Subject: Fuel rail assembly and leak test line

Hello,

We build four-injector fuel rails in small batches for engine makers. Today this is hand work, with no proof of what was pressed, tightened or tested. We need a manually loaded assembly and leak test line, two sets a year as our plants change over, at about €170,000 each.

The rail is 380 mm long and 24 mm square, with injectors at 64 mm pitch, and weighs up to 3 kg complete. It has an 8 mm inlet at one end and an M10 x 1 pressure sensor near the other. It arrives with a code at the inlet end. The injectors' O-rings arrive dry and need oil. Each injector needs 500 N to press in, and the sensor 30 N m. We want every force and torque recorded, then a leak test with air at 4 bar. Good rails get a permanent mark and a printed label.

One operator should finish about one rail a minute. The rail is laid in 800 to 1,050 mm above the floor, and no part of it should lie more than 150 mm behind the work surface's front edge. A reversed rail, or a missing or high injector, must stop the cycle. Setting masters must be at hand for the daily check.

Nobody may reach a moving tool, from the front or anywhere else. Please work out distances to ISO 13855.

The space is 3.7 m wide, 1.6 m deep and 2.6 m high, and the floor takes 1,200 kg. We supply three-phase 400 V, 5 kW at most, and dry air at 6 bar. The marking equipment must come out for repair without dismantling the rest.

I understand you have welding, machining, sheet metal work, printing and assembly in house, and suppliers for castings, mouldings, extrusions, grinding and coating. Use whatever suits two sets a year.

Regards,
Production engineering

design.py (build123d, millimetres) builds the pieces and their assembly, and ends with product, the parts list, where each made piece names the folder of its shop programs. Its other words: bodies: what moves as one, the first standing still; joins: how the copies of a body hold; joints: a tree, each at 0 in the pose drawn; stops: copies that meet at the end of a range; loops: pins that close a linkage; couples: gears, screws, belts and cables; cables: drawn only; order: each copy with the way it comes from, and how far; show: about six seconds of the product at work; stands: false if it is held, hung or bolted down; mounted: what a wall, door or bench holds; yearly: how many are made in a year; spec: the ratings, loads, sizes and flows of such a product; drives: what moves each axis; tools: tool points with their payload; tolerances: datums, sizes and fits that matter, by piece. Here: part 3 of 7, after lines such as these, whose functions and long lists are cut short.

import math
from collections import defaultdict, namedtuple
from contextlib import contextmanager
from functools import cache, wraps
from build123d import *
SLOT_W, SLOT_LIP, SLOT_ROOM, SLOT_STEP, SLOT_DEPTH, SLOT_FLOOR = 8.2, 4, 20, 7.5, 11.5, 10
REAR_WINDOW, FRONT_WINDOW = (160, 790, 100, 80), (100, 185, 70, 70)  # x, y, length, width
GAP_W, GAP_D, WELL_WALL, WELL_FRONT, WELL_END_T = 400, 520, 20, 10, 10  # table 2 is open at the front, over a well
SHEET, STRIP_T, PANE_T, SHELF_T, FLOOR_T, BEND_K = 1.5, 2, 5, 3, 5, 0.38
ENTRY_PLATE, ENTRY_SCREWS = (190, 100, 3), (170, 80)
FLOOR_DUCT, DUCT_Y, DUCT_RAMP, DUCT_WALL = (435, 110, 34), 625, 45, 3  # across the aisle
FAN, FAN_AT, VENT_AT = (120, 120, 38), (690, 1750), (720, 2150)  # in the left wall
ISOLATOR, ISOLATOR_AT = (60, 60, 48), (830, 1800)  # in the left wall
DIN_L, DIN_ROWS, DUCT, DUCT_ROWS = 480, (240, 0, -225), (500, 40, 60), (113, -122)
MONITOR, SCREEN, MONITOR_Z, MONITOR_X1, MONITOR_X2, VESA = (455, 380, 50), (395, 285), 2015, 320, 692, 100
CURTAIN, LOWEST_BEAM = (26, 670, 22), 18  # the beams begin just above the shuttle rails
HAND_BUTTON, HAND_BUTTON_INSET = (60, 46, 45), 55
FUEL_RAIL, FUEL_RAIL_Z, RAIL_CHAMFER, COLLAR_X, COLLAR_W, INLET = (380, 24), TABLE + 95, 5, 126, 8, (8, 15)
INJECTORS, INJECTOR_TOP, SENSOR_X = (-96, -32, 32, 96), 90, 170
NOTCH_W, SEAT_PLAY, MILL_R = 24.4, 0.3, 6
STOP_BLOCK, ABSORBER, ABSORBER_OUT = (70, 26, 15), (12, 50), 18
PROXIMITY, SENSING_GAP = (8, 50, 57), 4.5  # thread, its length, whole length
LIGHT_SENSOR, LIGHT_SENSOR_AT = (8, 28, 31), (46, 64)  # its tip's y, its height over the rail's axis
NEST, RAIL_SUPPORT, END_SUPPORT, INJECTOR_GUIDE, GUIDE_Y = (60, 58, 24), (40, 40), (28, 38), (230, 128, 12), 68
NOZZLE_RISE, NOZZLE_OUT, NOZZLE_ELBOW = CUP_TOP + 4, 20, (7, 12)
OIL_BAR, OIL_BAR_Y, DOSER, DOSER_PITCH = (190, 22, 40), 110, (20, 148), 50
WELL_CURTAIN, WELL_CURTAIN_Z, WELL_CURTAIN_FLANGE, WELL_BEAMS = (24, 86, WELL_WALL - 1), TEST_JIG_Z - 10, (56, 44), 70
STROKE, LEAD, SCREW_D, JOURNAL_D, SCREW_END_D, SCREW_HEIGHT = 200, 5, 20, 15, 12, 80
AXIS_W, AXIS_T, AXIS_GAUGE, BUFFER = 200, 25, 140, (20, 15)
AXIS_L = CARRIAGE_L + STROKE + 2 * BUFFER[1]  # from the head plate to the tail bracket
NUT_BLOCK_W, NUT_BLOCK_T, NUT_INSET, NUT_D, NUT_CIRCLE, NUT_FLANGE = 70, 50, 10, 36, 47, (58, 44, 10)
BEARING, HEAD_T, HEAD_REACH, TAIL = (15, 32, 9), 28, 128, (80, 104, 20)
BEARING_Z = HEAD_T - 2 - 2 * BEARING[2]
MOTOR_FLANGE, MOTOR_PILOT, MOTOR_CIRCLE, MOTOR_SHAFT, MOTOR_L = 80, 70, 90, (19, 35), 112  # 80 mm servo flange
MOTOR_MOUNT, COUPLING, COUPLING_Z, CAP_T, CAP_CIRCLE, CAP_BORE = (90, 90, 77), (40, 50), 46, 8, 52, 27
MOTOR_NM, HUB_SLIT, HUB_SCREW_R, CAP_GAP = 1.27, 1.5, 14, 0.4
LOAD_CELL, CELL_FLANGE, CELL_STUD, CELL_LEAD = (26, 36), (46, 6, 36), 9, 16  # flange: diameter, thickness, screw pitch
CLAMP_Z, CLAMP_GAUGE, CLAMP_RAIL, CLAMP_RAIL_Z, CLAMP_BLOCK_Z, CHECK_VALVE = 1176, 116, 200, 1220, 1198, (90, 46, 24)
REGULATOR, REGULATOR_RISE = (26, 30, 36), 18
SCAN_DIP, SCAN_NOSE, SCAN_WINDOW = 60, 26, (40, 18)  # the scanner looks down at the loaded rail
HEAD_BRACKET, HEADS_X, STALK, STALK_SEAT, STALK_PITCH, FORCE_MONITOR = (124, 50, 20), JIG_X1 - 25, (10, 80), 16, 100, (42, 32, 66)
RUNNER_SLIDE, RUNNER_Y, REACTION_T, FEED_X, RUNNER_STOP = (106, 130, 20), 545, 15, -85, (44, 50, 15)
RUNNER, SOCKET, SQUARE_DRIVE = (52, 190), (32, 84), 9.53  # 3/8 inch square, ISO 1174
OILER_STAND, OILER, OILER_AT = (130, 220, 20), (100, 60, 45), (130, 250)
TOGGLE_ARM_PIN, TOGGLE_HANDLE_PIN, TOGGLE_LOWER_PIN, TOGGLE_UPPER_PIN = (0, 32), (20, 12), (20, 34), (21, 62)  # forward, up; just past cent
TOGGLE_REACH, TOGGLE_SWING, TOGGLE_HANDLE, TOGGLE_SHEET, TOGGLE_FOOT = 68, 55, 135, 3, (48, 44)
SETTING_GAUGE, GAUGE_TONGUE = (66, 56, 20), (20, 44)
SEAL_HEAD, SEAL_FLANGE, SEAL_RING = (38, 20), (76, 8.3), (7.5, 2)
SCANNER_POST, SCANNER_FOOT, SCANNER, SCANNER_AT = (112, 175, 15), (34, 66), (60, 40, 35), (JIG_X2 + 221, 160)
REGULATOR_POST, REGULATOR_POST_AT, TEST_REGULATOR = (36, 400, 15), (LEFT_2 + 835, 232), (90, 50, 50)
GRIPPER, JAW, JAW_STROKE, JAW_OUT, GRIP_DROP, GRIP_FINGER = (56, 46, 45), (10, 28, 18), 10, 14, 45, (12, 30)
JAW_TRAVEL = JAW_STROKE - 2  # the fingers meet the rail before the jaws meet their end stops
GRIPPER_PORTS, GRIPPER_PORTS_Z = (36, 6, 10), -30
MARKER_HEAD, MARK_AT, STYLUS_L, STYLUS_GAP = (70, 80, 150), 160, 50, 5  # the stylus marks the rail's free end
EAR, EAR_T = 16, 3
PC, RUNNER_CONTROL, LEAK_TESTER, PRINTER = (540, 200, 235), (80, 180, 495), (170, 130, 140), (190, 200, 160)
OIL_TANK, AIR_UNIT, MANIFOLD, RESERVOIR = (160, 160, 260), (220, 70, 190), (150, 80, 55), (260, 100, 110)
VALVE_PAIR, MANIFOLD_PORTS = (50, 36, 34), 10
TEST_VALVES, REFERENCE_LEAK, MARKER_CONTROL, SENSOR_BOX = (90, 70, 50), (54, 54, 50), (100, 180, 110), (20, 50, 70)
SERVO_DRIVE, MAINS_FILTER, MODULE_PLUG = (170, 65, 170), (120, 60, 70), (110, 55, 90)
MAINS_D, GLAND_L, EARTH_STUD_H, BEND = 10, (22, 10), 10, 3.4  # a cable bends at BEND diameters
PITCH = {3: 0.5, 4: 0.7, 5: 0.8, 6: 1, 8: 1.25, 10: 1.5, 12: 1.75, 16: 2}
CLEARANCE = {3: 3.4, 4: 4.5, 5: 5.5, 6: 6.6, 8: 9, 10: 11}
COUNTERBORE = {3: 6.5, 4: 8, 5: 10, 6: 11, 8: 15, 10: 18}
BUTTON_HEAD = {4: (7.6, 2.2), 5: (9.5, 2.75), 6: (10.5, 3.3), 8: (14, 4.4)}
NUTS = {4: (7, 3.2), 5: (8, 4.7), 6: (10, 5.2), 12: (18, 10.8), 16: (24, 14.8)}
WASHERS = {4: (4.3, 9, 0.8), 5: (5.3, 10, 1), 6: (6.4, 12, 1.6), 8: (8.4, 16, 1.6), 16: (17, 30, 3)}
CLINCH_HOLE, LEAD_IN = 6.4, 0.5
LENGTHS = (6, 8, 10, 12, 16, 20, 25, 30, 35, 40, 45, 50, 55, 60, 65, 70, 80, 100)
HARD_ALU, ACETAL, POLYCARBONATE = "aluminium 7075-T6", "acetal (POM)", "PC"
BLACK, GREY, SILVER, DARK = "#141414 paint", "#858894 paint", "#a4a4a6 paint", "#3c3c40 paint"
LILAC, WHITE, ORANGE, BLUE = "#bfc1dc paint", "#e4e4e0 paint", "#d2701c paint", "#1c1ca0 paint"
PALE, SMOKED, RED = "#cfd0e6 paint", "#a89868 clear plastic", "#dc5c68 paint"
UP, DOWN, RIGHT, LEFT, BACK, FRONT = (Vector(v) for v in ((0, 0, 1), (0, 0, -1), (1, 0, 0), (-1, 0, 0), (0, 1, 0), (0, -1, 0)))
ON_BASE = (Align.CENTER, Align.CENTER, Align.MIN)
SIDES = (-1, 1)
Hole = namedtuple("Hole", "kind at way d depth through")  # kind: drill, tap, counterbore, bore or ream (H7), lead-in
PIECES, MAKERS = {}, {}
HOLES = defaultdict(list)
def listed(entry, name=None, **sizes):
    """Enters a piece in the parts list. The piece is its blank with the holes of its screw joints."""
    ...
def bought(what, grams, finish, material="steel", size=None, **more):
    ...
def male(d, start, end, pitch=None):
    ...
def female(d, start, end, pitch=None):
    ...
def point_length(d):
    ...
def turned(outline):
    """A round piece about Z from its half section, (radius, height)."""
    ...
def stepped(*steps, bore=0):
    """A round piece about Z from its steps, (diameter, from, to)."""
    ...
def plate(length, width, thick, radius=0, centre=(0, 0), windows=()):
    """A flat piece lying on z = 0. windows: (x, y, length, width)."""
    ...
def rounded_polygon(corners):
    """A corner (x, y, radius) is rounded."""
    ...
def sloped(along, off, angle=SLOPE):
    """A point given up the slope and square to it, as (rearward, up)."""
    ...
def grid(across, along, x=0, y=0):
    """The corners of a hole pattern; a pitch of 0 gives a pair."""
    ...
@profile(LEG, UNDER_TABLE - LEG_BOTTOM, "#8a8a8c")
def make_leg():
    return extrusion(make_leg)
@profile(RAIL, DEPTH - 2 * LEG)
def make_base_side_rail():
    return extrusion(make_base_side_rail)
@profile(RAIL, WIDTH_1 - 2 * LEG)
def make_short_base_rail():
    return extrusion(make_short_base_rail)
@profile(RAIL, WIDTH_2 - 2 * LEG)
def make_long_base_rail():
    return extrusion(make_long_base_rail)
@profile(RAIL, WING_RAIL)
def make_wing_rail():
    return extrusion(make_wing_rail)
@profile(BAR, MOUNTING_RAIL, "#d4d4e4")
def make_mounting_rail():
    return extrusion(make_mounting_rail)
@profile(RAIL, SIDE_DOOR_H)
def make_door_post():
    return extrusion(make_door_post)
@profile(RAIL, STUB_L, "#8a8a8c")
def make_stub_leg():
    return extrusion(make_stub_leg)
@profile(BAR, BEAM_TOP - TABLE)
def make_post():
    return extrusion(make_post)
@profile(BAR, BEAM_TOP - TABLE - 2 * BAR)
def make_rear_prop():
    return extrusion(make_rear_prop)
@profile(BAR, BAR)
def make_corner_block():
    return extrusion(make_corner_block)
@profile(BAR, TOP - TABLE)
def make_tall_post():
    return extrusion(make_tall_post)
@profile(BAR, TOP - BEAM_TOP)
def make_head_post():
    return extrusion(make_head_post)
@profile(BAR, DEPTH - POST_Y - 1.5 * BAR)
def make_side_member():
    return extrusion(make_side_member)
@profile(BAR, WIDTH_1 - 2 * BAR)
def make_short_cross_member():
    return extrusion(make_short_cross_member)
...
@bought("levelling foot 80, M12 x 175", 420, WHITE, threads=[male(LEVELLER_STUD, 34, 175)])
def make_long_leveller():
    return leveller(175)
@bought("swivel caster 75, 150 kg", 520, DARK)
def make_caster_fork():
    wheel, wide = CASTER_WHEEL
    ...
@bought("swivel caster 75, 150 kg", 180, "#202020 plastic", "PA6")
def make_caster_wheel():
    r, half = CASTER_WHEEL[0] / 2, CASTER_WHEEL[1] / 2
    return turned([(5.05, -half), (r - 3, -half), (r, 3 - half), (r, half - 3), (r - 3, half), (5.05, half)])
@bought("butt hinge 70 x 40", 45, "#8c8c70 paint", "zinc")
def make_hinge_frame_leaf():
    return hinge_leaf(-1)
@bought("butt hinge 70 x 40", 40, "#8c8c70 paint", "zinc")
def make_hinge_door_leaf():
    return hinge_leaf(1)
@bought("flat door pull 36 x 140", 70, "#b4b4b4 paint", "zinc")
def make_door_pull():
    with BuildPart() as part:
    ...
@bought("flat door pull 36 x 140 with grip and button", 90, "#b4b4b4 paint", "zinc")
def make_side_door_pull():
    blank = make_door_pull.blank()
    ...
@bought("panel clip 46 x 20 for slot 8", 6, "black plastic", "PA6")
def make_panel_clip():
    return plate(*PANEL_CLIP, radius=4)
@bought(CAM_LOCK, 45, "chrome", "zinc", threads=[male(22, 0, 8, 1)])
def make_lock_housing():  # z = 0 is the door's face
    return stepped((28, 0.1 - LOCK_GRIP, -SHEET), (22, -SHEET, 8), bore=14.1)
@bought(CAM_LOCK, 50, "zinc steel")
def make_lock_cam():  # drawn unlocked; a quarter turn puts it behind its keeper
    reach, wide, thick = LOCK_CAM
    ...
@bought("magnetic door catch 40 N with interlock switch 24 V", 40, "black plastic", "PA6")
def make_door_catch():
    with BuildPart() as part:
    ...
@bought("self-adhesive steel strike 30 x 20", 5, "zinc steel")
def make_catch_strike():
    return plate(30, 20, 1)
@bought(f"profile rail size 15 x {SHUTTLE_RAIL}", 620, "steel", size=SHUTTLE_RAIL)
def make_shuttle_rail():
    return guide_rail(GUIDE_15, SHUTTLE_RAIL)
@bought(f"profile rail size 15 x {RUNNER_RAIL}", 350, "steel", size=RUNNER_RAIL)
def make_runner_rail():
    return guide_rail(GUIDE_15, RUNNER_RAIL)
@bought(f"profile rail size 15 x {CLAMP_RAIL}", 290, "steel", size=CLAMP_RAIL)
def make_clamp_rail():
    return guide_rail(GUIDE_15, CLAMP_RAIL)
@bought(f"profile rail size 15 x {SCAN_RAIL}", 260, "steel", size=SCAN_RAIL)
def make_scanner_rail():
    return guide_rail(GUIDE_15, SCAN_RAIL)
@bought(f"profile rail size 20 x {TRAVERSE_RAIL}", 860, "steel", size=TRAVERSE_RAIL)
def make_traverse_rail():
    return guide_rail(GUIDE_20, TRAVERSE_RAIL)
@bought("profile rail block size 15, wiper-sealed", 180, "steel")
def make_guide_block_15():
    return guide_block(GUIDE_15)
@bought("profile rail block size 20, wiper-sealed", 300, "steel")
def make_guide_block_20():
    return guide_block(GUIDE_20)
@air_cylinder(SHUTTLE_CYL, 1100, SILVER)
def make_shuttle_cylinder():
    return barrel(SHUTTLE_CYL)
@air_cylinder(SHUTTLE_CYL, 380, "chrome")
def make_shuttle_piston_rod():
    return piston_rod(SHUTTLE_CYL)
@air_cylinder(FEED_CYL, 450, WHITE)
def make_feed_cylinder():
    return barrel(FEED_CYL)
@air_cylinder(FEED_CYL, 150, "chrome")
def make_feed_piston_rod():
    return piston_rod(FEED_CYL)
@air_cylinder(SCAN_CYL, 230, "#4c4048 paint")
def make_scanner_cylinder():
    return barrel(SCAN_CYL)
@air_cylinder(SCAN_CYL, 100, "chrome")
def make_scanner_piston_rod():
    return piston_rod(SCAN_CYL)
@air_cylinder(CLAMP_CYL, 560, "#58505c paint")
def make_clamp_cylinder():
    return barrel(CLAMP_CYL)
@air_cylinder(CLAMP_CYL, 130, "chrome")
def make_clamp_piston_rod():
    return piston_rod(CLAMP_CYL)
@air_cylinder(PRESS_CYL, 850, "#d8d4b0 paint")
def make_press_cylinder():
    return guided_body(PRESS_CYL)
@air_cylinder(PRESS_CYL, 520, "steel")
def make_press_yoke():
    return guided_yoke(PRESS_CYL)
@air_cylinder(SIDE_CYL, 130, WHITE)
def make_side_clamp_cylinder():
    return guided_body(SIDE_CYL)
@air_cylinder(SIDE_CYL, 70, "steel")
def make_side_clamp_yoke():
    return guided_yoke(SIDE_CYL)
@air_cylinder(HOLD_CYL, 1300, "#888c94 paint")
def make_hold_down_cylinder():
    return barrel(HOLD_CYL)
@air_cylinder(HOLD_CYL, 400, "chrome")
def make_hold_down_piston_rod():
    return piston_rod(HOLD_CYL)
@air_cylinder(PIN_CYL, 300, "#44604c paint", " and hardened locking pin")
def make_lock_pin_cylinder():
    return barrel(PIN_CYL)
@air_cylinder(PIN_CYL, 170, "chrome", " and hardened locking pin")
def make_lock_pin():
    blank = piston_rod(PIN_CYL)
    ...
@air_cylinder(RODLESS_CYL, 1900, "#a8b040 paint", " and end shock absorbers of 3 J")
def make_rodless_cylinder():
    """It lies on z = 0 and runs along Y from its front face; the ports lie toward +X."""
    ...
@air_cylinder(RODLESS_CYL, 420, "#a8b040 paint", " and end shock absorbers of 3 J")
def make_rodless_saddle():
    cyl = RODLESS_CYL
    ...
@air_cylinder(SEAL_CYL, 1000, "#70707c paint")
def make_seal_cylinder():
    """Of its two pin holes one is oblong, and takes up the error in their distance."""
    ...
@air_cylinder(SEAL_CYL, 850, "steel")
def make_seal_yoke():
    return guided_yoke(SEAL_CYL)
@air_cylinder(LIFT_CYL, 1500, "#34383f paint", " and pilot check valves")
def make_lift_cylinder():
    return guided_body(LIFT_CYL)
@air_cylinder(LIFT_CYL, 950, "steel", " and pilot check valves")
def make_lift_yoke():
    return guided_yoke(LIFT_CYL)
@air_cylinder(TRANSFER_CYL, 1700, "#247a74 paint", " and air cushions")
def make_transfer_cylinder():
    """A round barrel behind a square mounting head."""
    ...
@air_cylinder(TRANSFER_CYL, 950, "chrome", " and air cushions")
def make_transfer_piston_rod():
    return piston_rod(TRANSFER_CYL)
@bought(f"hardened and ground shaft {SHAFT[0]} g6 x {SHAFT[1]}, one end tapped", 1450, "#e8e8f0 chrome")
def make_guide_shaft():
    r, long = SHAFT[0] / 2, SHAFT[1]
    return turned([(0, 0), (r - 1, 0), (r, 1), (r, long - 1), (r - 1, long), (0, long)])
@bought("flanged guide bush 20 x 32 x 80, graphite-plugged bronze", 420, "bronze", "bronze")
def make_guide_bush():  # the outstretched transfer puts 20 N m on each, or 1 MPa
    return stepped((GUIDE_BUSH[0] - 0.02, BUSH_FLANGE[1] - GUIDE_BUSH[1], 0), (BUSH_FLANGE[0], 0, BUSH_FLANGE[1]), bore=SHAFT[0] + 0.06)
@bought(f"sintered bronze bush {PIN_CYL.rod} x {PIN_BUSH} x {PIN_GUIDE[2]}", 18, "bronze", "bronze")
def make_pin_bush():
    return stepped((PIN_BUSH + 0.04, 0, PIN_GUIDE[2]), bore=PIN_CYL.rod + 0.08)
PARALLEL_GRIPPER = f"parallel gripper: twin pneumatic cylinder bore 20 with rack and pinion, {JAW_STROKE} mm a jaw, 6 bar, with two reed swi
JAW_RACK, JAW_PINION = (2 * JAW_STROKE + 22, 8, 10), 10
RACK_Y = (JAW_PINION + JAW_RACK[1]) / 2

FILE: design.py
@bought(PARALLEL_GRIPPER, 360, "#50545c paint", "aluminium")
def make_gripper_body():  # the jaws leave along +Z and close along X
    long, wide, high = JAW_RACK
    with BuildPart() as part:
        with BuildSketch():
            RectangleRounded(*GRIPPER[:2], 3)
        extrude(amount=-GRIPPER[2])
        with Locations((0, -(GRIPPER[1] + GRIPPER_PORTS[1]) / 2, GRIPPER_PORTS_Z)):  # tubes and lead come down into it
            Box(*GRIPPER_PORTS, align=ON_BASE)
        for side in SIDES:
            with Locations((0, side * RACK_Y, -high)):
                Box(long + JAW_STROKE, wide + 0.1, high + 0.1, mode=Mode.SUBTRACT)
                with Locations((side * (JAW_OUT + JAW_TRAVEL - (JAW_STROKE + JAW[0]) / 2), 0, 0)):
                    Box(JAW[0] + JAW_STROKE + 1, wide / 2 + 0.1, high, align=ON_BASE, mode=Mode.SUBTRACT)
        with Locations((0, 0, -high)):
            Cylinder(JAW_PINION / 2 + 0.5, high + 0.1, mode=Mode.SUBTRACT)
            Cylinder(2.03, high + 8.2, mode=Mode.SUBTRACT)
    return part.part


@bought(PARALLEL_GRIPPER, 7, "steel")
def make_gripper_pinion():
    high = JAW_RACK[2]
    return stepped((4, -1.5 * high - 4, -1.5 * high), (JAW_PINION - 0.2, -1.5 * high, -high / 2), (4, -high / 2, 4 - high / 2))


def gripper_jaw():  # drawn open
    (_, wide, high), x = JAW_RACK, JAW_OUT + JAW_TRAVEL - JAW[0] / 2
    with BuildPart() as part:
        with Locations((JAW_STROKE / 2, RACK_Y, -high)):
            Box(*JAW_RACK)
        with Locations((x, RACK_Y, -high)):
            Box(JAW[0], wide / 2, high + 1, align=ON_BASE)
        with Locations((x, 0, 0.5)):
            Box(JAW[0], JAW[1], JAW[2] - 0.5, align=ON_BASE)
    return part.part


@bought(PARALLEL_GRIPPER, 60, "steel")
def make_rear_gripper_jaw():
    return gripper_jaw()


@bought(PARALLEL_GRIPPER, 60, "steel")
def make_front_gripper_jaw():
    return gripper_jaw()


@bought("shock absorber M12 x 1 with stop collar", 45, "blackened steel", threads=[male(ABSORBER[0], -ABSORBER[1], -6, 1)])
def make_shock_absorber():  # its plunger is drawn pushed in
    return stepped((ABSORBER[0], -ABSORBER[1], -6), (9, -6, 0))


@bought("urethane buffer 20 x 15 with M6 stud", 12, "#d8c040 plastic", "urethane rubber", threads=[male(6, -9, 0)])
def make_buffer():
    return stepped((6, -9, 0), (BUFFER[0], 0, BUFFER[1]))


@bought("inductive proximity sensor M8 x 1, 6 mm on all metals, 24 V", 25, "steel", "brass", threads=[male(PROXIMITY[0], -PROXIMITY[1], 0, 1)])
def make_proximity_sensor():
    d, thread, long = PROXIMITY
    return stepped((6, -long, -thread), (d, -thread, 0))


@bought("photoelectric proximity sensor M8 x 1, 30 mm with background suppression, 24 V", 15, "steel", "brass", threads=[male(LIGHT_SENSOR[0], -LIGHT_SENSOR[1], 0, 1)])
def make_light_sensor():
    d, thread, long = LIGHT_SENSOR
    return stepped((6, -long, -thread), (d, -thread, 0))


@bought("through-beam sensor M8 x 1, emitter or receiver, 24 V", 15, "steel", "brass", threads=[male(LIGHT_SENSOR[0], -LIGHT_SENSOR[1], 0, 1)])
def make_gate_sensor():
    return make_light_sensor.blank()


BALL_SCREW = f"ball screw {SCREW_D} x {LEAD} with flange nut, ends machined"
LOCK_THREAD = [male(JOURNAL_D, HEAD_T - 2, HEAD_T + 14, 1)]


@bought(BALL_SCREW, 1080, "steel", threads=LOCK_THREAD)
def make_traverse_ball_screw():
    """z = 0 is the underside of the head plate."""
    tail, seat = -AXIS_L - 1, BEARING_Z + 2 * BEARING[2]
    return stepped((JOURNAL_D, tail - BEARING[2], tail), (SCREW_D, tail, BEARING_Z), (JOURNAL_D, BEARING_Z, seat + 16), (SCREW_END_D, seat + 16, COUPLING_Z + 20))


@bought(BALL_SCREW, 330, "steel")
def make_ball_nut():
    d, flats, thick = NUT_FLANGE
    with BuildPart() as part:
        with BuildSketch():
            Circle(d / 2)
            Rectangle(d, flats, mode=Mode.INTERSECT)
        extrude(amount=thick)
        with Locations((0, 0, -41)):
            Cylinder(NUT_D / 2 - 0.02, 41, align=ON_BASE)
        Cylinder(SCREW_D / 2 + 0.03, 200, mode=Mode.SUBTRACT)
    return part.part


def inner_ring():
    return stepped((20.4, 0, BEARING[2]), bore=BEARING[0])


def outer_ring():
    r, wide = BEARING[1] / 2, BEARING[2]
    return turned([(10.25, 0.3), (13.3, 0.3), (13.3, 0), (r, 0), (r, wide), (13.3, wide), (13.3, wide - 0.3), (10.25, wide - 0.3)])


@bought("angular contact ball bearing 7002, 15 x 32 x 9", 10, "steel")
def make_thrust_bearing_inner_ring():
    return inner_ring()


@bought("angular contact ball bearing 7002, 15 x 32 x 9", 22, "steel")
def make_thrust_bearing_outer_ring():
    return outer_ring()


@listed({"bought": "BEARING 6002"})
def make_tail_bearing_inner_ring():
    return inner_ring()


@listed({"bought": "BEARING 6002"})
def make_tail_bearing_outer_ring():
    return outer_ring()


@bought("self-locking bearing nut M15 x 1", 22, "blackened steel", threads=[female(JOURNAL_D, 0, 15, 1)])
def make_locknut():
    with BuildPart() as part:
        Cylinder(10.1, 15, align=ON_BASE)
        with BuildSketch(Plane.XY.offset(10.5)):
            RegularPolygon(11, 6, major_radius=False)
        extrude(amount=4.5)
        Cylinder(JOURNAL_D / 2, 15, align=ON_BASE, mode=Mode.SUBTRACT)
    return part.part


@bought("clamping disc coupling 40 x 50, bores 12 and 19, 10 N m", 150, "aluminium", "aluminium")
def make_coupling():
    r, long = COUPLING[0] / 2, COUPLING[1]
    small, large = SCREW_END_D / 2, MOTOR_SHAFT[0] / 2
    blank = turned([(small, 0), (r, 0), (r, 20), (r - 3, 20), (r - 3, 30), (r, 30), (r, long), (large, long), (large, 22), (small, 22)])
    with BuildPart() as part:
        add(blank)
        with Locations((r / 2, 0, 0), (r / 2, 0, long - 18)):
            Box(r, HUB_SLIT, 18, align=ON_BASE, mode=Mode.SUBTRACT)
    return part.part


SERVO = f"AC servo motor 230 V 400 W, {MOTOR_NM} N m, 3000 rpm, absolute encoder"


@bought(SERVO, 1500, "#22383a paint", "aluminium")
def make_servo_motor():
    with BuildPart() as part:
        with BuildSketch():
            RectangleRounded(MOTOR_FLANGE, MOTOR_FLANGE, 4)
        extrude(amount=10)
        with Locations((0, 0, -3)):
            Cylinder(MOTOR_PILOT / 2 - 0.02, 3, align=ON_BASE)
        Cylinder(MOTOR_FLANGE / 2 - 1.5, MOTOR_L - 25, align=ON_BASE)  # stator
        Cylinder(30, MOTOR_L, align=ON_BASE)  # encoder cap
        with Locations((38, 0, MOTOR_L - 50), (32, 0, MOTOR_L - 12)):  # power and encoder plugs
            Box(24, 20, 18)
        with Locations((0, 0, 14)):
            Cylinder(23, 70, align=ON_BASE, mode=Mode.SUBTRACT)
        with Locations((0, 0, -3)):
            Cylinder(MOTOR_SHAFT[0] / 2 + 0.03, MOTOR_L - 20, align=ON_BASE, mode=Mode.SUBTRACT)
    return part.part


@bought(SERVO, 650, "steel")
def make_servo_rotor():
    return stepped((MOTOR_SHAFT[0], -MOTOR_SHAFT[1], 14.1), (45, 14.1, 83.9), (MOTOR_SHAFT[0], 83.9, MOTOR_L - 25))


@bought("flanged load cell 1 kN with M6 stud", 150, "stainless steel", threads=[male(6, LOAD_CELL[1], LOAD_CELL[1] + CELL_STUD)])
def make_load_cell():
    (d, high), (flange, thick, _) = LOAD_CELL, CELL_FLANGE
    return stepped((flange, 0, thick), (d, thick, high), (6, high, high + CELL_STUD))


@bought("two-channel force monitor with display, 24 V 2 W, with M5 stud", 110, "#4c4c18 plastic", "PA6", size=FORCE_MONITOR, threads=[male(5, -CELL_STUD, 0)])
def make_force_monitor():
    wide, deep, high = FORCE_MONITOR
    with BuildPart() as part:
        Box(wide, deep, high, align=ON_BASE)
        chamfer(part.edges().filter_by(Axis.Y), 5)
        with Locations((0, -deep / 2, 0.6 * high)):
            Box(wide - 12, 3, high / 2, mode=Mode.SUBTRACT)
        with Locations((wide / 2, 0, high / 2)):  # pass and fail lamp
            Box(6, deep / 2, 0.6 * high)
        with Locations((0, 0, -CELL_STUD)):
            Cylinder(2.5, CELL_STUD, align=ON_BASE)
    return part.part


# At 85 % the gearbox gives 0.72 x 50 x 0.85 = 30 N m, and 51 N m at the motor's peak.
NUT_RUNNER = "nut runner 50 N m, 300 rpm: brushless motor 0.72 N m, peak 1.2 N m, 15000 rpm, planetary gearbox 50:1, torque transducer, angle encoder"


@bought(NUT_RUNNER, 2600, BLUE, "aluminium")
def make_nut_runner():
    side, long = RUNNER
    with BuildPart() as part:
        with BuildSketch():
            Circle(side / 2 - 4)
        extrude(amount=-long)
        for start, length in ((0, 62), (84, 66), (156, long - 156)):  # gearbox, motor and encoder; the transducer lies between the first two
            with BuildSketch(Plane.XY.offset(-start)):
                RectangleRounded(side, side, 8)
            extrude(amount=-length)
        Cylinder(14.97, REACTION_T, align=ON_BASE)  # pilot
        with Locations((0, side / 2 + 8, 20 - long)):  # plug
            Cylinder(10, 20, rotation=(90, 0, 0))
        with Locations((0, 0, -60)):
            Cylinder(8.03, 100, align=ON_BASE, mode=Mode.SUBTRACT)
            Cylinder(15, 20, align=ON_BASE, mode=Mode.SUBTRACT)
    return part.part


@bought(NUT_RUNNER, 300, "steel")
def make_runner_spindle():
    with BuildPart() as part:
        with Locations((0, 0, -59.9)):
            Cylinder(14.9, 19.8, align=ON_BASE)
            Cylinder(8, 59.9 + REACTION_T + 4, align=ON_BASE)
        with Locations((0, 0, REACTION_T + 4)):
            Box(SQUARE_DRIVE, SQUARE_DRIVE, 16, align=ON_BASE)
    return part.part


@bought("sprung socket, 22 mm twelve-point, 20 mm float", 260, "blackened steel")
def make_socket():  # drawn rigid, with the envelope of its twelve points
    d, long = SOCKET
    with BuildPart() as part:
        Cylinder(11, long, align=ON_BASE)
        with Locations((0, 0, long - 42)):
            Cylinder(d / 2, 42, align=ON_BASE)
        with Locations((0, 0, long - 36)):
            Cylinder(12.9, 36, align=ON_BASE, mode=Mode.SUBTRACT)
        Box(SQUARE_DRIVE, SQUARE_DRIVE, 18, align=ON_BASE, mode=Mode.SUBTRACT)
    return part.part


@listed({"bought": "ISO4026 M4x6"})
def make_set_screw():
    return stepped((4, -6, 0))


@bought("oil spray nozzle M8 with swivel elbow", 25, "brass", "brass", threads=[male(8, -INJECTOR_GUIDE[2], 0)])
def make_oil_nozzle():  # the elbow points along Y
    thread, (high, out) = INJECTOR_GUIDE[2], NOZZLE_ELBOW
    blank = stepped((5, -thread - NOZZLE_OUT, -thread), (8, -thread, 0), (14, 0, high + 5))
    with BuildPart() as part:
        add(blank)
        with Locations(Plane((0, 0, high), z_dir=BACK)):
            Cylinder(4, out, align=ON_BASE)
            Cylinder(0.75, out, align=ON_BASE, mode=Mode.SUBTRACT)
        with Locations((0, 0, -thread - NOZZLE_OUT)):
            Cylinder(1, thread + NOZZLE_OUT + high + 2, align=ON_BASE, mode=Mode.SUBTRACT)
    return part.part


@bought("push-in fitting M5 for 4 mm tube, with thread sealant", 4, "nickel", "brass", threads=[male(5, -6, 0)])
def make_test_fitting():
    return stepped((5, -6, 0), (9, 0, 16), bore=2.5)


@bought("double pilot check valve block G1/8 with manual bleed", 220, "#c878c0 paint", "aluminium")
def make_check_valve():
    return plate(*CHECK_VALVE, radius=5)


@bought(f"O-ring {SEAL_RING[0]} x {SEAL_RING[1]} FKM", 1, "black rubber", "rubber FKM")
def make_seal_ring():
    with BuildPart() as part:
        Torus(sum(SEAL_RING) / 2, SEAL_RING[1] / 2)
    return part.part


@bought("dot-peen marking head, window 40 x 10, electromagnetic carbide stylus", 2400, "#3c4448 paint", "aluminium")
def make_marking_head():  # the stylus is drawn at rest in the middle of its window
    """The origin is the tip of the stylus."""
    stylus = turned([(0, 0), (2, 2), (2, 12), (5, 12), (8, 22), (8, STYLUS_L), (0, STYLUS_L)])
    with BuildPart() as part:
        with Locations((0, 0, STYLUS_L)):
            Box(*MARKER_HEAD, align=ON_BASE)
        chamfer(part.edges().filter_by(Axis.X), 2)
        add(stylus)
        with Locations((0, 0, STYLUS_L + MARKER_HEAD[2])):  # plug
            Cylinder(10, 8, align=ON_BASE)
    return part.part


TOGGLE_CLAMP = "toggle clamp, upright handle, 900 N"


def toggle_plates(corners, layer):
    """A pair of the clamp's plates, in the first or second layer beside its arm. The clamp reaches along X."""
    outline = rounded_polygon(corners)
    with BuildPart() as part:
        with BuildSketch(Plane.XZ.offset(layer * (TOGGLE_SHEET + 0.1))):
            add(outline)
        extrude(amount=TOGGLE_SHEET)
        mirror(about=Plane.XZ)
    return part.part


def toggle_pin(spot, layers, d=5):
    with BuildPart() as part:
        with Locations((spot[0], 0, spot[1])):
            Cylinder(d / 2, 2 * (layers * (TOGGLE_SHEET + 0.1) + TOGGLE_SHEET), rotation=(90, 0, 0))
    return part.part


@bought(TOGGLE_CLAMP, 90, "zinc steel")
def make_toggle_base():
    (x, z), top = TOGGLE_HANDLE_PIN, TOGGLE_ARM_PIN[1] + 6
    stops = [(x + u, z + v) for u, v in ((8, 6), sloped(-8, 16, TOGGLE_SWING))]  # the handle's edges meet them
    cheeks = toggle_plates([(-8, 0), (x + 12, 0), (x + 12, z + 10, 2), (x - 4, z + 12), (4, top, 3), (-8, top, 5)], 1)
    pins = [toggle_pin(TOGGLE_ARM_PIN, 1), toggle_pin(TOGGLE_HANDLE_PIN, 2), *(toggle_pin(spot, 2, 4) for spot in stops)]
    foot = plate(*TOGGLE_FOOT, TOGGLE_SHEET, 4, (x / 2, 0))
    with BuildPart() as part:
        add([foot, cheeks, *pins])
    return part.part


@bought(TOGGLE_CLAMP, 70, "blackened steel")
def make_toggle_handle():
    (x, z), fork = TOGGLE_HANDLE_PIN, TOGGLE_UPPER_PIN[1] + 12
    cheeks = toggle_plates([(x - 6, z - 6, 5), (x + 6, z - 6, 5), (x + 6, fork + 6), (x - 6, fork + 6)], 2)
    eyes = [toggle_pin(spot, 2, 5.1) for spot in (TOGGLE_HANDLE_PIN, TOGGLE_UPPER_PIN)]
    grip = turned([(0, fork), (4, fork), (4, fork + 14), (7, fork + 18), (7, TOGGLE_HANDLE - 3), (4, TOGGLE_HANDLE), (0, TOGGLE_HANDLE)])
    with BuildPart() as part:
        add(cheeks)
        with Locations((x, 0, fork)):
            Box(12, 5 * TOGGLE_SHEET, 6, align=ON_BASE)
        with Locations((x, 0, 0)):
            add(grip)
        add(eyes, mode=Mode.SUBTRACT)
    return part.part


@bought(TOGGLE_CLAMP, 20, "zinc steel")
def make_toggle_link():
    (x0, z0), (x1, z1) = TOGGLE_LOWER_PIN, TOGGLE_UPPER_PIN
    straps = toggle_plates([(x0 - 5, z0 - 5, 4), (x0 + 5, z0 - 5, 4), (x1 + 5, z1 + 5, 4), (x1 - 5, z1 + 5, 4)], 1)
    pins = [toggle_pin(TOGGLE_LOWER_PIN, 1), toggle_pin(TOGGLE_UPPER_PIN, 2)]
    with BuildPart() as part:
        add([straps, *pins])
    return part.part


@bought(TOGGLE_CLAMP, 60, "zinc steel")
def make_toggle_arm():  # with its spindle, lock nut and pad as set
    z, pad = TOGGLE_ARM_PIN[1] + 1, SETTING_GAUGE[2]
    spindle = stepped((16, pad, pad + 5), (6, pad + 5, z - 6), (12, z - 6, z + 6), (10, z + 6, z + 11), (6, z + 11, z + 20))
    eyes = [toggle_pin(spot, 1, 5.1) for spot in (TOGGLE_ARM_PIN, TOGGLE_LOWER_PIN)]
    with BuildPart() as part:
        with BuildSketch(Plane.XZ):
            with Locations((TOGGLE_REACH / 2 - 2, z)):
                SlotCenterToCenter(TOGGLE_REACH - 4, 11)
        extrude(amount=TOGGLE_SHEET, both=True)
        with Locations((TOGGLE_REACH, 0, 0)):
            add(spindle)
        add(eyes, mode=Mode.SUBTRACT)
    return part.part

# ================================================================ bought pieces: workpieces
SENSOR_PORT = dict(female(10, 0, 0, 1), **{"from": [SENSOR_X, 20, 0], "to": [SENSOR_X, 10, 0]})


@bought("fuel rail, workpiece", 1100, "stainless steel", "stainless steel", prop=True, threads=[SENSOR_PORT])
def make_fuel_rail():  # a tube, drawn solid
    long, side = FUEL_RAIL
    with BuildPart() as part:
        with BuildSketch(Plane.YZ) as section:
            Rectangle(side, side)
            chamfer(section.vertices(), RAIL_CHAMFER)
        extrude(amount=long / 2, both=True)
        with Locations(*grid(2 * COLLAR_X - COLLAR_W, 0)):
            Box(COLLAR_W, side + 8, side)
        with Locations((-long / 2, 0, 0)):
            Cylinder(INLET[0] / 2, 2 * INLET[1], rotation=(0, 90, 0))
        with Locations((SENSOR_X, 10, 0)):
            Cylinder(10, 20, rotation=(90, 0, 0))
        with Locations((SENSOR_X, 15, 0)):
            Cylinder(5, 10, rotation=(90, 0, 0), mode=Mode.SUBTRACT)
        with Locations(*((x, 0, 0) for x in INJECTORS)):
            Cylinder(10, 24, align=ON_BASE)
        with Locations(*((x, 0, 14) for x in INJECTORS)):
            Cylinder(5, 10, align=ON_BASE, mode=Mode.SUBTRACT)
    return part.part


@bought("fuel injector, workpiece", 60, "#303030 plastic", "PA6", prop=True)
def make_injector():
    return stepped((10, 14, 24), (18, 24, 58), (14, 58, 72), (9, 72, INJECTOR_TOP))


@bought("pressure sensor, workpiece", 50, "white plastic", "stainless steel", prop=True, threads=[male(10, -8, 0, 1)])
def make_pressure_sensor():
    with BuildPart() as part:
        with Locations((0, 0, -8)):
            Cylinder(5, 8, align=ON_BASE)
        with BuildSketch():
            RegularPolygon(11, 6, major_radius=False)
        extrude(amount=16)
        Cylinder(9, 34, align=ON_BASE)
    return part.part


@bought("setting master for the sensor", 90, "white plastic", "stainless steel", prop=True)
def make_setting_master():
    return stepped((23.8, 0, 15), (30, 15, 50), (18, 50, 68))


# ================================================================ bought pieces: operator's panel
@bought("panel monitor 19 inch, 24 V 25 W, VESA 100", 4800, "#848484 plastic", "ABS")
def make_monitor():
    wide, high, deep = MONITOR
    with BuildPart() as part:
        with BuildSketch():
            RectangleRounded(wide, high, 6)
        extrude(amount=deep)
        chamfer(part.edges().group_by(Axis.Z)[-1], 4)
        with Locations((0, 15, deep - 4)):
            Box(*SCREEN, 4, align=ON_BASE, mode=Mode.SUBTRACT)
        with Locations((0, 32 - high / 2, deep)):
            with GridLocations(24, 0, 5, 1):
                Cylinder(6, 4)
    return part.part


@bought("panel monitor 19 inch, 24 V 25 W, VESA 100", 700, "#3e3e3e plastic", "glass")
def make_monitor_screen():
    return plate(SCREEN[0] - 3, SCREEN[1] - 3, 2)


PANEL_THREAD = [male(22, -14, 0, 1)]


@bought("push button 22 mm, lit, 24 V", 35, "#78b4b4 plastic", "PA6", threads=PANEL_THREAD)
def make_push_button():
    return stepped((20, -45, -14), (22, -14, 0), (30, 0, 8), (22, 8, 11))


@bought("emergency stop button 22 mm, latching, two channels 24 V", 55, "#c0281e plastic", "PA6", threads=PANEL_THREAD)
def make_stop_button():
    return stepped((20, -45, -14), (22, -14, 0), (30, 0, 8), (20, 8, 16), (38, 16, 24), (30, 24, 28))


@bought("panel pressure gauge 63, 0 to 10 bar", 160, "white plastic", "brass", threads=PANEL_THREAD)
def make_pressure_gauge():
    return turned([(0, -35), (6, -35), (6, -14), (11, -14), (11, 0), (31.5, 0), (31.5, 22), (27, 22), (27, 19), (0, 19)])


@bought("panel ring nut M22 x 1", 4, "black plastic", "PA6", threads=[female(22, 0, 6, 1)])
def make_ring_nut():
    return hexagon(27, 6, 22)


def curtain():
    """It stands on y = 0 with its back on z = 0; an ear at the top, a foot at the bottom."""
    wide, long, deep = CURTAIN
    standing = (Align.CENTER, Align.MIN, Align.MIN)
    with BuildPart() as part:
        Box(wide, long, EAR_T, align=standing)
        Box(wide, long - EAR, deep, align=standing)
        Box(wide, EAR_T, deep + EAR, align=standing)
        with Locations((0, LOWEST_BEAM, deep - 1)):
            Box(10, long - 2 * LOWEST_BEAM - 4, 1, align=standing, mode=Mode.SUBTRACT)
    return part.part


@bought("safety light curtain 630, type 4, resolution 14, emitter, 24 V 3 W", 650, "#8c8c50 paint", "aluminium")
def make_curtain_emitter():
    return curtain()


@bought("safety light curtain 630, type 4, resolution 14, receiver, 24 V 3 W", 650, "#8c8c50 paint", "aluminium")
def make_curtain_receiver():
    return curtain()


def well_curtain():
    """It stands on y = 0 and looks along Z through the well's wall; its flange lies under z = 0."""
    wide, long, deep = WELL_CURTAIN
    standing = (Align.CENTER, Align.MIN, Align.MIN)
    with BuildPart() as part:
        with Locations((0, 0, WELL_WALL - deep)):
            Box(wide, long, deep, align=standing)
        fillet(part.edges().filter_by(Axis.Y).group_by(Axis.Z)[0], MILL_R - 1)
        with Locations((0, 0, -EAR_T)):
            Box(*WELL_CURTAIN_FLANGE, EAR_T, align=standing)
            Box(wide, WELL_CURTAIN_FLANGE[1], deep, align=standing)
        with Locations((0, long / 2, WELL_WALL)):
            Box(10, WELL_BEAMS + 6, 2, mode=Mode.SUBTRACT)
    return part.part


@bought(f"safety light curtain {WELL_BEAMS}, type 4, resolution 14, cascaded emitter, 24 V 1 W", 90, DARK, "aluminium")
def make_well_curtain_emitter():
    return well_curtain()


@bought(f"safety light curtain {WELL_BEAMS}, type 4, resolution 14, cascaded receiver, 24 V 1 W", 90, DARK, "aluminium")
def make_well_curtain_receiver():
    return well_curtain()


# ================================================================ bought pieces: instruments and air
def housing(size, face=None, knobs=0, round_body=False):
    """A unit on a foot plate with an ear at each end. face: a sunk panel toward -Y; knobs: fittings on top."""
    long, wide, high = size
    with BuildPart() as part:
        Box(long + 2 * EAR, wide, EAR_T, align=ON_BASE)
        if round_body:
            Cylinder(wide / 2 - 1, high, align=ON_BASE)
        else:
            with BuildSketch():
                RectangleRounded(long, wide - 0.4, 3)
            extrude(amount=high)
        if face:
            with Locations((0, -wide / 2, high * 0.55)):
                Box(face[0], 6, face[1], mode=Mode.SUBTRACT)
        if knobs:
            with Locations((0, 0, high)):
                with GridLocations(long / (knobs + 1), 0, knobs, 1):
                    Cylinder(6, 12, align=ON_BASE)
    return part.part


@bought("two-hand control button in a shrouded box, two channels 24 V", 160, "black plastic", "PA6", size=HAND_BUTTON)
def make_hand_button():
    blank = housing(HAND_BUTTON)
    with BuildPart() as part:
        add(blank)
        with Locations((0, 0, HAND_BUTTON[2] - 14)):
            Cylinder(19, 14, align=ON_BASE, mode=Mode.SUBTRACT)
            Cylinder(15, 8, align=ON_BASE)
    return part.part


@bought("industrial PC 230 V 250 W", 12000, "#b4b4b8 paint", size=PC)
def make_computer():
    long, wide, high = PC
    blank = housing(PC)
    with BuildPart() as part:
        add(blank)
        with Locations((long / 2 - 45, -wide / 2, high / 2)):  # bow handle of its front cover
            Box(12, 64, 130)
            Box(12, 44, 106, mode=Mode.SUBTRACT)
        with Locations(*((14 - long / 2, -wide / 2, z) for _, z in grid(0, 125, y=high / 2))):  # the cover's hinges
            Cylinder(8, 36)
    return part.part


@bought("nut runner controller 230 V 1300 W, with safe torque off", 8500, "#c8a060 paint", size=RUNNER_CONTROL)
def make_runner_controller():
    wide, deep, high = RUNNER_CONTROL
    with BuildPart() as part:
        with BuildSketch():
            RectangleRounded(wide, deep, 3)
        extrude(amount=high)
        with Locations((0, -deep / 2, 0.8 * high)):  # display
            Box(wide - 24, 4, 70, mode=Mode.SUBTRACT)
        with BuildSketch(Plane.YZ.offset(wide / 2)):  # fan outlet
            with Locations((45 - deep / 2, 0.6 * high)):
                Circle(28)
                Circle(20, mode=Mode.SUBTRACT)
        extrude(amount=-3, mode=Mode.SUBTRACT)
    return part.part


@bought("pressure decay leak tester 24 V 30 W", 4500, "#6c6c78 paint", size=LEAK_TESTER)
def make_leak_tester():
    return housing(LEAK_TESTER, (130, 80))


@bought("barcode printer 24 V 60 W, direct thermal, with its roll in a front drawer", 3500, "#c8c8c0 plastic", "ABS", size=PRINTER)
def make_barcode_printer():  # the drawer is drawn shut
    long, wide, high = PRINTER
    blank = housing(PRINTER)
    with BuildPart() as part:
        add(blank)
        with Locations((0, -wide / 2, high / 2)):
            Box(long - 20, 8, high - 20)
        with Locations((0, -wide / 2 - 8, 35)):  # its pull
            Box(80, 12, 10)
        with Locations((0, -wide / 2, high - 40)):  # the labels come out here
            Box(120, 12, 6, mode=Mode.SUBTRACT)
    return part.part


@bought("barcode scanner 24 V 3 W", 170, "white plastic", "ABS", size=SCANNER)
def make_barcode_scanner():
    return housing(SCANNER, SCAN_WINDOW)


@bought(f"barcode scanner 24 V 3 W, with {SCAN_DIP} degree deflecting mirror", 170, "white plastic", "ABS", size=SCANNER)
def make_angled_barcode_scanner():
    _, wide, high = SCANNER
    blank, dip = housing(SCANNER), math.radians(SCAN_DIP)
    nose = Plane((0, (SCAN_NOSE * math.sin(dip) - wide) / 2, high - SCAN_NOSE * math.cos(dip) / 2), x_dir=RIGHT, z_dir=(0, -math.cos(dip), math.sin(dip)))
    with BuildPart() as part:
        add(blank)
        split(bisect_by=nose, keep=Keep.BOTTOM)
        with BuildSketch(nose):
            Rectangle(*SCAN_WINDOW)
        extrude(amount=-3, mode=Mode.SUBTRACT)
    return part.part


@bought("oil pressure tank 4 l with regulator, relief valve, level switch and drip tray", 5200, "stainless steel", size=OIL_TANK)
def make_oil_tank():
    return housing(OIL_TANK, knobs=2, round_body=True)


@bought("oil metering valve 24 V 5 W", 700, "#88c890 paint", "aluminium", size=OILER)
def make_oil_valve():
    return housing(OILER, knobs=1)


@bought("oil distributor bar with four adjustable piston dosers", 620, "#6c5448 paint", "aluminium", size=OIL_BAR)
def make_oil_distributor():
    (d, top), bar = DOSER, housing(OIL_BAR)
    doser = stepped((d - 6, OIL_BAR[2], OIL_BAR[2] + 10), (d, OIL_BAR[2] + 10, top - 24), (6, top - 24, top - 10), (d - 6, top - 10, top))
    with BuildPart() as part:
        add(bar)
        with GridLocations(DOSER_PITCH, 0, len(INJECTORS), 1):
            add(doser)
    return part.part


@bought("air service unit G3/8: lockable valve, filter, regulator, pressure switch, two monitored soft-start dump valves in series 24 V 3 W", 2400, SILVER, "aluminium", size=AIR_UNIT)
def make_air_service_unit():
    return housing(AIR_UNIT, (60, 60), 3)


@bought("valve manifold with sensor inputs, manual bleeds and five solenoid valves 24 V 1 W, 5/3 closed centre", 1100, "#5c5064 paint", "aluminium", size=MANIFOLD)
def make_valve_manifold():
    return housing(MANIFOLD, (110, 14), MANIFOLD_PORTS)


TWO_VALVES = "block of two miniature solenoid valves 24 V 0.5 W, 5/3 closed centre, with sensor inputs"


@bought(TWO_VALVES, 160, "#48b4cc paint", "aluminium", size=VALVE_PAIR)
def make_jig_valve_block():
    return housing(VALVE_PAIR, (36, 8), 2)


@bought(TWO_VALVES, 160, DARK, "aluminium", size=VALVE_PAIR)
def make_lift_valve_block():
    return housing(VALVE_PAIR, (36, 8), 2)


@bought("miniature pressure regulator M5 with reverse flow, 1 to 7 bar", 70, "#6c4c3c paint", "aluminium", size=REGULATOR)
def make_press_regulator():
    return housing(REGULATOR, knobs=1)


@bought("precision regulator for the test air, 0.1 to 6 bar", 400, BLUE, "aluminium", size=TEST_REGULATOR)
def make_test_regulator():
    return housing(TEST_REGULATOR, knobs=1)


@bought("air reservoir 2 l, 10 bar, with relief valve", 2600, "#44484c paint", size=RESERVOIR)
def make_air_reservoir():
    long, wide, high = RESERVOIR
    with BuildPart() as part:
        with Locations((0, 0, high - wide / 2)):
            Cylinder(wide / 2, long, rotation=(0, 90, 0))
        fillet(part.edges().filter_by(GeomType.CIRCLE), 30)
        Box(long + 2 * EAR, wide, EAR_T, align=ON_BASE)
        with Locations(*grid(long / 2, 0)):
            Box(12, wide * 0.6, 30, align=ON_BASE)
    return part.part


@bought("test valve block: fill, vent and reference leak solenoid valves 24 V 4 W, pressure transducer", 900, "#9c9478 paint", "aluminium", size=TEST_VALVES)
def make_test_valve_block():
    return housing(TEST_VALVES, knobs=3)


@bought("reference leak with holder", 250, "#8c9498 paint", size=REFERENCE_LEAK)
def make_reference_leak():
    return housing(REFERENCE_LEAK, knobs=1, round_body=True)


@bought("dot-peen marker controller 24 V 150 W, with two-channel safety enable", 3200, "#6c7078 paint", size=MARKER_CONTROL)
def make_marker_controller():
    return housing(MARKER_CONTROL, (70, 50))


@bought("signal box 24 V 2 W with sensor inputs", 160, "#3c3c14 plastic", "PA6", size=SENSOR_BOX)
def make_signal_box():
    return housing(SENSOR_BOX, knobs=1)


@bought("keyed modular plug and socket: leading earth, motor, encoder, marking head, 24 V with network, air", 620, RED, "aluminium", size=MODULE_PLUG)
def make_module_plug():
    return housing(MODULE_PLUG)


# ================================================================ bought pieces: switchgear
@bought("servo drive 400 W, 230 V 3 A, with safe torque off", 1600, "#30343c plastic", "ABS", size=SERVO_DRIVE)
def make_servo_drive():
    return housing(SERVO_DRIVE, knobs=3)


@bought("mains filter 3 x 400 V 16 A", 900, "zinc steel", size=MAINS_FILTER)
def make_mains_filter():
    return housing(MAINS_FILTER, knobs=2)


@bought("cable gland M20 x 1.5 with grommet and cord clamp", 14, "black plastic", "PA6", threads=[male(20, 0, GLAND_L[1], 1.5)])
def make_cable_gland():
    return stepped((22, -GLAND_L[0], -6), (26, -6, 0), (20, 0, GLAND_L[1]), bore=MAINS_D + 0.2)


def edge_grommet(long, wide, sheet):
    with BuildPart() as part:
        with BuildSketch():
            RectangleRounded(long + 10, wide + 10, MILL_R + 7)
        extrude(amount=1.5)
        with BuildSketch():
            RectangleRounded(long - 0.2, wide - 0.2, MILL_R + 2)
        extrude(amount=-sheet - 1)
        with BuildSketch():
            RectangleRounded(long - 3, wide - 3, MILL_R)
        extrude(amount=2 * sheet, both=True, mode=Mode.SUBTRACT)
    return part.part


@bought("membrane cable entry plate 190 x 100, IP54", 90, "black plastic", "PA6")
def make_cable_entry_plate():  # each cable pierces its own membrane
    return plate(*ENTRY_PLATE, radius=8)


@bought("membrane cable entry plate 190 x 100, IP54", 90, "black plastic", "PA6")
def make_signal_entry_plate():
    return plate(*ENTRY_PLATE, radius=8)


@bought("aluminium floor duct 110 x 34 with tread ramps, lid and divider", 2100, "aluminium", "aluminium")
def make_floor_duct():  # base and lid are drawn as one
    long, wide, high = FLOOR_DUCT
    way = (wide - 3 * DUCT_WALL) / 2
    with BuildPart() as part:
        with BuildSketch(Plane.YZ) as section:
            Polygon((-wide / 2 - DUCT_RAMP, 0), (wide / 2 + DUCT_RAMP, 0), (wide / 2 + DUCT_RAMP, DUCT_WALL), (wide / 2, high), (-wide / 2, high), (-wide / 2 - DUCT_RAMP, DUCT_WALL), align=None)
            with Locations(*grid(way + DUCT_WALL, 0, y=high / 2)):
                Rectangle(way, high - 2 * DUCT_WALL, mode=Mode.SUBTRACT)
            for side in SIDES:
                Polygon((side * wide / 2, DUCT_WALL), (side * (wide / 2 + DUCT_RAMP - 2 * DUCT_WALL), DUCT_WALL), (side * wide / 2, high - 4), align=None, mode=Mode.SUBTRACT)
        extrude(section.sketch, long / 2, both=True)
    return part.part


@bought("self-adhesive edge grommet 100 x 80", 22, "black rubber", "rubber EPDM")
def make_window_grommet():
    return edge_grommet(*REAR_WINDOW[2:], FLOOR_T)


MAIN_SWITCH = "lockable main isolator 3 x 400 V + N 25 A, for a 22.5 mm panel hole"


@bought(MAIN_SWITCH, 220, "#585c60 plastic", "PA6 V0", threads=[male(22, 0, 14, 1)])
def make_main_isolator():
    """z = 0 is the inside of the wall; the terminals lie toward both ends of Y."""
    with BuildPart() as part:
        with BuildSketch():
            RectangleRounded(*ISOLATOR[:2], 4)
        extrude(amount=-ISOLATOR[2])
        Cylinder(11, 14, align=ON_BASE)
    return part.part


@bought(MAIN_SWITCH, 60, "#c0281e plastic", "PA6 V0", threads=[female(22, 0, 14, 1)])
def make_isolator_handle():  # plate and knob are drawn as one
    with BuildPart() as part:
        with BuildSketch():
            RectangleRounded(66, 66, 6)
        extrude(amount=5)
        Cylinder(26, 18, align=ON_BASE)
        Box(12, 50, 32, align=ON_BASE)
        Cylinder(11, 14, align=ON_BASE, mode=Mode.SUBTRACT)
    return part.part


@bought("gland locknut M20 x 1.5", 3, "black plastic", "PA6", threads=[female(20, 0, 6, 1.5)])
def make_gland_locknut():
    return hexagon(26, 6, 20)


@bought("earth stud M6 with toothed washer and ring lug", 9, "brass", "brass", threads=[male(6, -9, 0)])
def make_earth_stud():
    return stepped((6, -9, 0), (12, 0, 4), (10, 4, EARTH_STUD_H))


@bought("filter fan 120, 24 V 5 W", 300, "black plastic", "PA6")
def make_cabinet_fan():  # blows in; drawn without its mat and finger guard
    with BuildPart() as part:
        with BuildSketch():
            RectangleRounded(FAN[0], FAN[1], 6)
            Circle(FAN[0] / 2 - 4, mode=Mode.SUBTRACT)
            Circle(22)
            with PolarLocations(38, 7):
                Rectangle(42, 14)
        extrude(amount=FAN[2])
    return part.part


@bought("outlet filter grille 120", 90, "#b8b8b8 plastic", "ABS")
def make_outlet_grille():
    with BuildPart() as part:
        with BuildSketch():
            RectangleRounded(FAN[0], FAN[1], 6)
            with GridLocations(0, 12, 1, 7):
                Rectangle(80, 7, mode=Mode.SUBTRACT)
        extrude(amount=10)
    return part.part


@bought(f"DIN rail 35 x 7.5 x {DIN_L}", 160, "zinc steel")
def make_din_rail():  # EN 60715
    half = [(13.5, 0), (13.5, 6.5), (17.5, 6.5), (17.5, 7.5), (12.5, 7.5), (12.5, 1)]
    with BuildPart() as part:
        with BuildSketch(Plane.YZ):
            Polygon(*half, *((-y, z) for y, z in half[::-1]), align=None)
        extrude(amount=DIN_L / 2, both=True)
    return part.part


@bought("slotted wiring duct 40 x 60", 230, "#9ca0a0 plastic", "PVC")
def make_wiring_duct():
    long, wide, high = DUCT
    with BuildPart() as part:
        Box(long, wide, high, align=ON_BASE)
        with Locations((0, 0, 2)):
            Box(long, wide - 4, high, align=ON_BASE, mode=Mode.SUBTRACT)
        with Locations((0, 0, 15)):
            with GridLocations(40, 0, 12, 1):
                Box(10, wide, high, align=ON_BASE, mode=Mode.SUBTRACT)
    return part.part


def din_unit(size, ways):
    """A unit that clips on a 35 mm rail along X; z = 0 is the mounting plate. ways: its terminals in a row."""
    wide, high, deep = size
    with BuildPart() as part:
        with BuildSketch(Plane.YZ):
            side = [(high / 2, 4), (high / 2, 0.65 * deep), (high / 4, 0.65 * deep), (high / 4, deep)]
            clip = [(17.5, 7.5), (17.5, 6.5), (16.9, 6.5), (16.9, 4)]
            Polygon(*clip, *side, *((-y, z) for y, z in (clip + side)[::-1]), align=None)
        extrude(amount=wide / 2, both=True)
        with Locations((0, 0, 0.65 * deep)):
            with GridLocations(wide / ways, 0.75 * high, ways, 2):
                Box(3, 4, 8, mode=Mode.SUBTRACT)
    return part.part


def switchgear(what, grams, finish, size):
    return bought(what + ", DIN rail clip", grams, finish + " plastic", "PA6 V0", size=size)


@switchgear("circuit breaker 3 x 400 V 10 A", 330, "#e0e0dc", (54, 85, 72))
def make_circuit_breaker():
    return din_unit(make_circuit_breaker.size, 3)


@switchgear("contactor 3 x 400 V 12 A, coil 24 V 4 W", 360, "#585c60", (45, 80, 90))
def make_contactor():
    return din_unit(make_contactor.size, 4)


@switchgear("power supply 230 V to 24 V 20 A 480 W", 1500, "#a8acb0", (86, 125, 125))
def make_power_supply():
    return din_unit(make_power_supply.size, 6)


@switchgear("PLC with motion and network ports, 32 inputs, 32 outputs, 24 V 15 W", 900, "#40444c", (220, 100, 85))
def make_logic_controller():
    return din_unit(make_logic_controller.size, 16)


@switchgear("safety controller 24 V 6 W: six two-channel inputs, two-hand logic, five safe outputs", 300, "#e0c020", (45, 100, 115))
def make_safety_controller():
    return din_unit(make_safety_controller.size, 4)


@switchgear("remote I/O station 24 V 6 W, with network switch and serial ports", 380, "#8c9094", (110, 100, 70))
def make_remote_io():
    return din_unit(make_remote_io.size, 8)


@switchgear("terminal strip, 24 ways 24 A with fused ways and end clamps", 320, "#8c9094", (170, 60, 50))
def make_terminal_strip():
    return din_unit(make_terminal_strip.size, 24)


@switchgear("earth terminals, 6 ways", 130, "#78b038", (40, 60, 50))
def make_earth_terminals():
    return din_unit(make_earth_terminals.size, 6)


# ================================================================ fitting: places, screws and order
COPIES, BODIES = defaultdict(list), defaultdict(list, frame=[])
JOINS, JOINTS, STOPS, COUPLES, DRIVES, ORDER, FRAME_SCREWS, DOOR_STUDS = [], [], [], [], [], [], [], []
LOOPS, REAMED, EARTHED = [], [], set()  # linkage pins; pairs of pieces that are reamed together; sheets with a bare earth spot
BENCHES, BODY, GROUPS = [ORDER], ["frame"], []  # the lists of steps that are open, the body being built


class Copy:
    def __init__(self, make, place, body=None):
        self.make, self.place, self.body = make, place, body or BODY[-1]
        COPIES[make.title].append(self)
        self.name = f"{make.title}-{len(COPIES[make.title])}"
        BODIES[self.body].append(self.name)

    def at(self, x=0, y=0, z=0):
        return point(self.place, x, y, z)

    def way(self, local):
        return heading(self.place, local)


def point(place, x=0, y=0, z=0):
    return (place * Pos(x, y, z)).position


def heading(place, local):
    return point(place, *local) - place.position


def at(origin, z=UP, x=None):
    """A place whose Z points along z; X points right, or rearward where z lies along the front."""
    return Plane(origin, x_dir=x or (BACK if abs(z.X) > 0.9 else RIGHT), z_dir=z).location


def numbers(vector):
    return [round(v, 4) + 0 for v in vector]


def step(names, way, travel, path=None):
    return {"put": names, **({"path": [numbers(move) for move in path]} if path else {"from": numbers(way), "travel": travel})}


def fit(*copies, way=UP, travel=60, path=None):
    """One step of the assembly."""
    BENCHES[-1].append(step([c.name for c in copies], way, travel, path))
    return copies if len(copies) > 1 else copies[0]


def put(make, *places, **move):
    return fit(*(Copy(make, place) for place in places), **move)


@contextmanager
def aside(name, way=UP, travel=60, path=None):
    """What is built on the bench first and then goes in as one."""
    GROUPS.append(name)
    group = {"group": f"{name} {GROUPS.count(name)}", "steps": []}
    BENCHES.append(group["steps"])
    yield
    BENCHES.pop()
    BENCHES[-1] += [group, step(["@" + group["group"]], way, travel, path)]


@contextmanager
def moving(body):
    BODY.append(body)
    yield
    BODY.pop()


def holds(entry, name):
    return name in entry.get("put", ()) or any(holds(inner, name) for inner in entry.get("steps", ()))


def before(copy, entry):
    """Enters a step ahead of the one that brings the copy."""
    bench = BENCHES[-1]
    bench.insert(next(k for k, other in enumerate(bench) if holds(other, copy.name)), entry)


def after(copy, entry, bench=None):
    """Enters a step right behind the one that brings the copy, on whichever bench that was."""
    bench = bench or next(steps for steps in BENCHES if holds({"steps": steps}, copy.name))
    k = next(k for k, other in enumerate(bench) if holds(other, copy.name))
    if "steps" in bench[k]:
        after(copy, entry, bench[k]["steps"])
    else:
        bench.insert(k + 1, entry)


def join(kind, first, *others):
    JOINS.extend([first.name, other.name, kind] for other in others)


def hole(copy, kind, start, way, d, depth, through=False):
    inward = copy.place.inverse()
    new = Hole(kind, tuple(numbers(point(inward, *start))), tuple(numbers(heading(inward, way))), d, round(depth, 2), through)
    far = tuple(numbers(Vector(new.at) + Vector(new.way) * depth))
    known = HOLES[copy.make.title]
    twins = [h for h in known if h.kind == kind and h.d == d and (math.dist(h.at, new.at) < 0.01 or through and h.through and math.dist(h.at, far) < 0.01)]
    if not twins:
        known.append(new)
    elif twins[0].depth < new.depth:
        known[known.index(twins[0])] = new


def cut(copy, kind, d, depth, points, way=DOWN, through=True):
    """Holes that take no screw, given in the piece's own frame."""
    for p in points:
        mouth, inward = copy.at(*p), copy.way(way)
        hole(copy, kind, mouth, inward, d, depth, through)
        if kind == "bore":
            for end, side in [(mouth, inward), (mouth + inward * depth, -inward)][: 1 + through]:
                hole(copy, "lead-in", end, side, d, LEAD_IN)


def bush(sheet, face, way, wall):
    """An M5 thread for a thin wall: a clinch nut behind it."""
    hole(sheet, "drill", face, way, CLINCH_HOLE, wall, True)
    copy = Copy(make_clinch_nut, at(face + way * wall, way), sheet.body)
    join("press", sheet, copy)
    after(sheet, step([copy.name], way, 12))

def screws(d, top, starts, way, grip, into, sunk=False, wall=None, reach=None, button=False, nuts=False, via=None, gap=0, slotted=False, onward=()):
    """Screws through top (grip thick) and via (a copy and its thickness) into a thread, a slot nut or a nut behind a wall.

    A head that would bear on polycarbonate gets a washer, a wall thinner than the thread gets a bush, and acetal a longer screw.
    Screws in metal on whatever moves, and short screws in sheet, are set with medium thread lock; none touches polycarbonate.
    """
    soft, base_material = PIECES[top.make.title].get("material") == POLYCARBONATE, PIECES[into.make.title].get("material")
    bushed = wall and not nuts and wall < d
    reach = reach or (base_material == ACETAL) * (2 * d + 5)
    sink = (BUTTON_HEAD[d][1] if button else d) + 0.5 if sunk else -WASHERS[d][2] if soft else 0
    stack = grip + gap + (via[1] if via else 0)
    in_slot = hasattr(into.make, "section") and abs(into.way(UP).dot(way)) < 0.5
    if nuts:
        length = min(n for n in LENGTHS if n >= stack - sink + wall + NUTS[d][1] + 0.5)
    else:
        reach = reach or (SLOT_DEPTH - 0.4 if in_slot else wall + (4.5 if bushed else 2.5) if wall and wall < d + 1 else min(wall or 99, 2 * d + 1))
        length = max(n for n in LENGTHS if n <= stack - sink + reach)
    thread = length - (stack - sink) + 2 * PITCH[d]
    make, heads, backs = (button_screw if button else cap_screw)(d, length), [], []
    for start in starts:
        face = start + way * stack
        if not slotted:
            hole(top, "drill", start, way, CLEARANCE[d], grip, True)
        if sunk:
            hole(top, "counterbore", start, way, COUNTERBORE[d], sink)
        if via:
            hole(via[0], "drill", start + way * grip, way, CLEARANCE[d], via[1], True)
        if nuts:
            hole(into, "drill", face, way, CLEARANCE[d], wall, True)
            backs.append(Copy(nut(d), at(face + way * wall, way), into.body))
        elif bushed:
            bush(into, face, way, wall)
        elif in_slot:
            hammer = Copy(slot_nut(d), at(face, -way, into.way(UP)), into.body)
            before(via[0] if via else top, {**step([hammer.name], -way, 15), "turn": {"at": numbers(face), "axis": numbers(way), "angle": 90}})
        elif wall and wall < thread + 2 * PITCH[d] + point_length(d) + 1:
            hole(into, "tap", face, way, d, wall, True)
        else:
            hole(into, "tap", face, way, d, thread)
        heads.append(Copy(make, Plane(start + way * sink, z_dir=-way).location, top.body))
    out = length + sink + 5
    if soft:
        put(washer(d), *(at(start, -way) for start in starts), way=-way, travel=out, path=onward and [-way * out, *onward])
    fit(*heads, way=-way, travel=out, path=onward and [-way * out, *onward])
    if backs:
        fit(*backs, way=way, travel=12)


def screw_on(d, top, thick, pattern, into, z=None, **how):
    """Screws down through a flat piece, at a pattern in its own frame; z is its upper face."""
    screws(d, top, [top.at(x, y, thick if z is None else z) for x, y in pattern], top.way(DOWN), thick, into, **how)


def screw_into(d, into, points, way, top, grip, **how):
    """Screws through top into points of a piece, given in that piece's own frame."""
    way = into.way(way)
    stack = grip + how.get("gap", 0) + (how["via"][1] if "via" in how else 0)
    screws(d, top, [into.at(*p) - way * stack for p in points], way, grip, into, **how)


def screw_foot(d, copy, size, pitch, top, grip, **how):
    screw_into(d, copy, [(x, 0, size[2] / 2) for x, _ in grid(pitch, 0)], BACK, top, grip, **how)


def screw_crest(d, copy, size, pitch, top, grip, **how):
    screw_into(d, copy, [(x, size[1], size[2] / 2) for x, _ in grid(pitch, 0)], FRONT, top, grip, **how)


def screw_under(d, copy, pattern, top, grip, **how):
    screw_into(d, copy, [(x, y, 0) for x, y in pattern], UP, top, grip, **how)
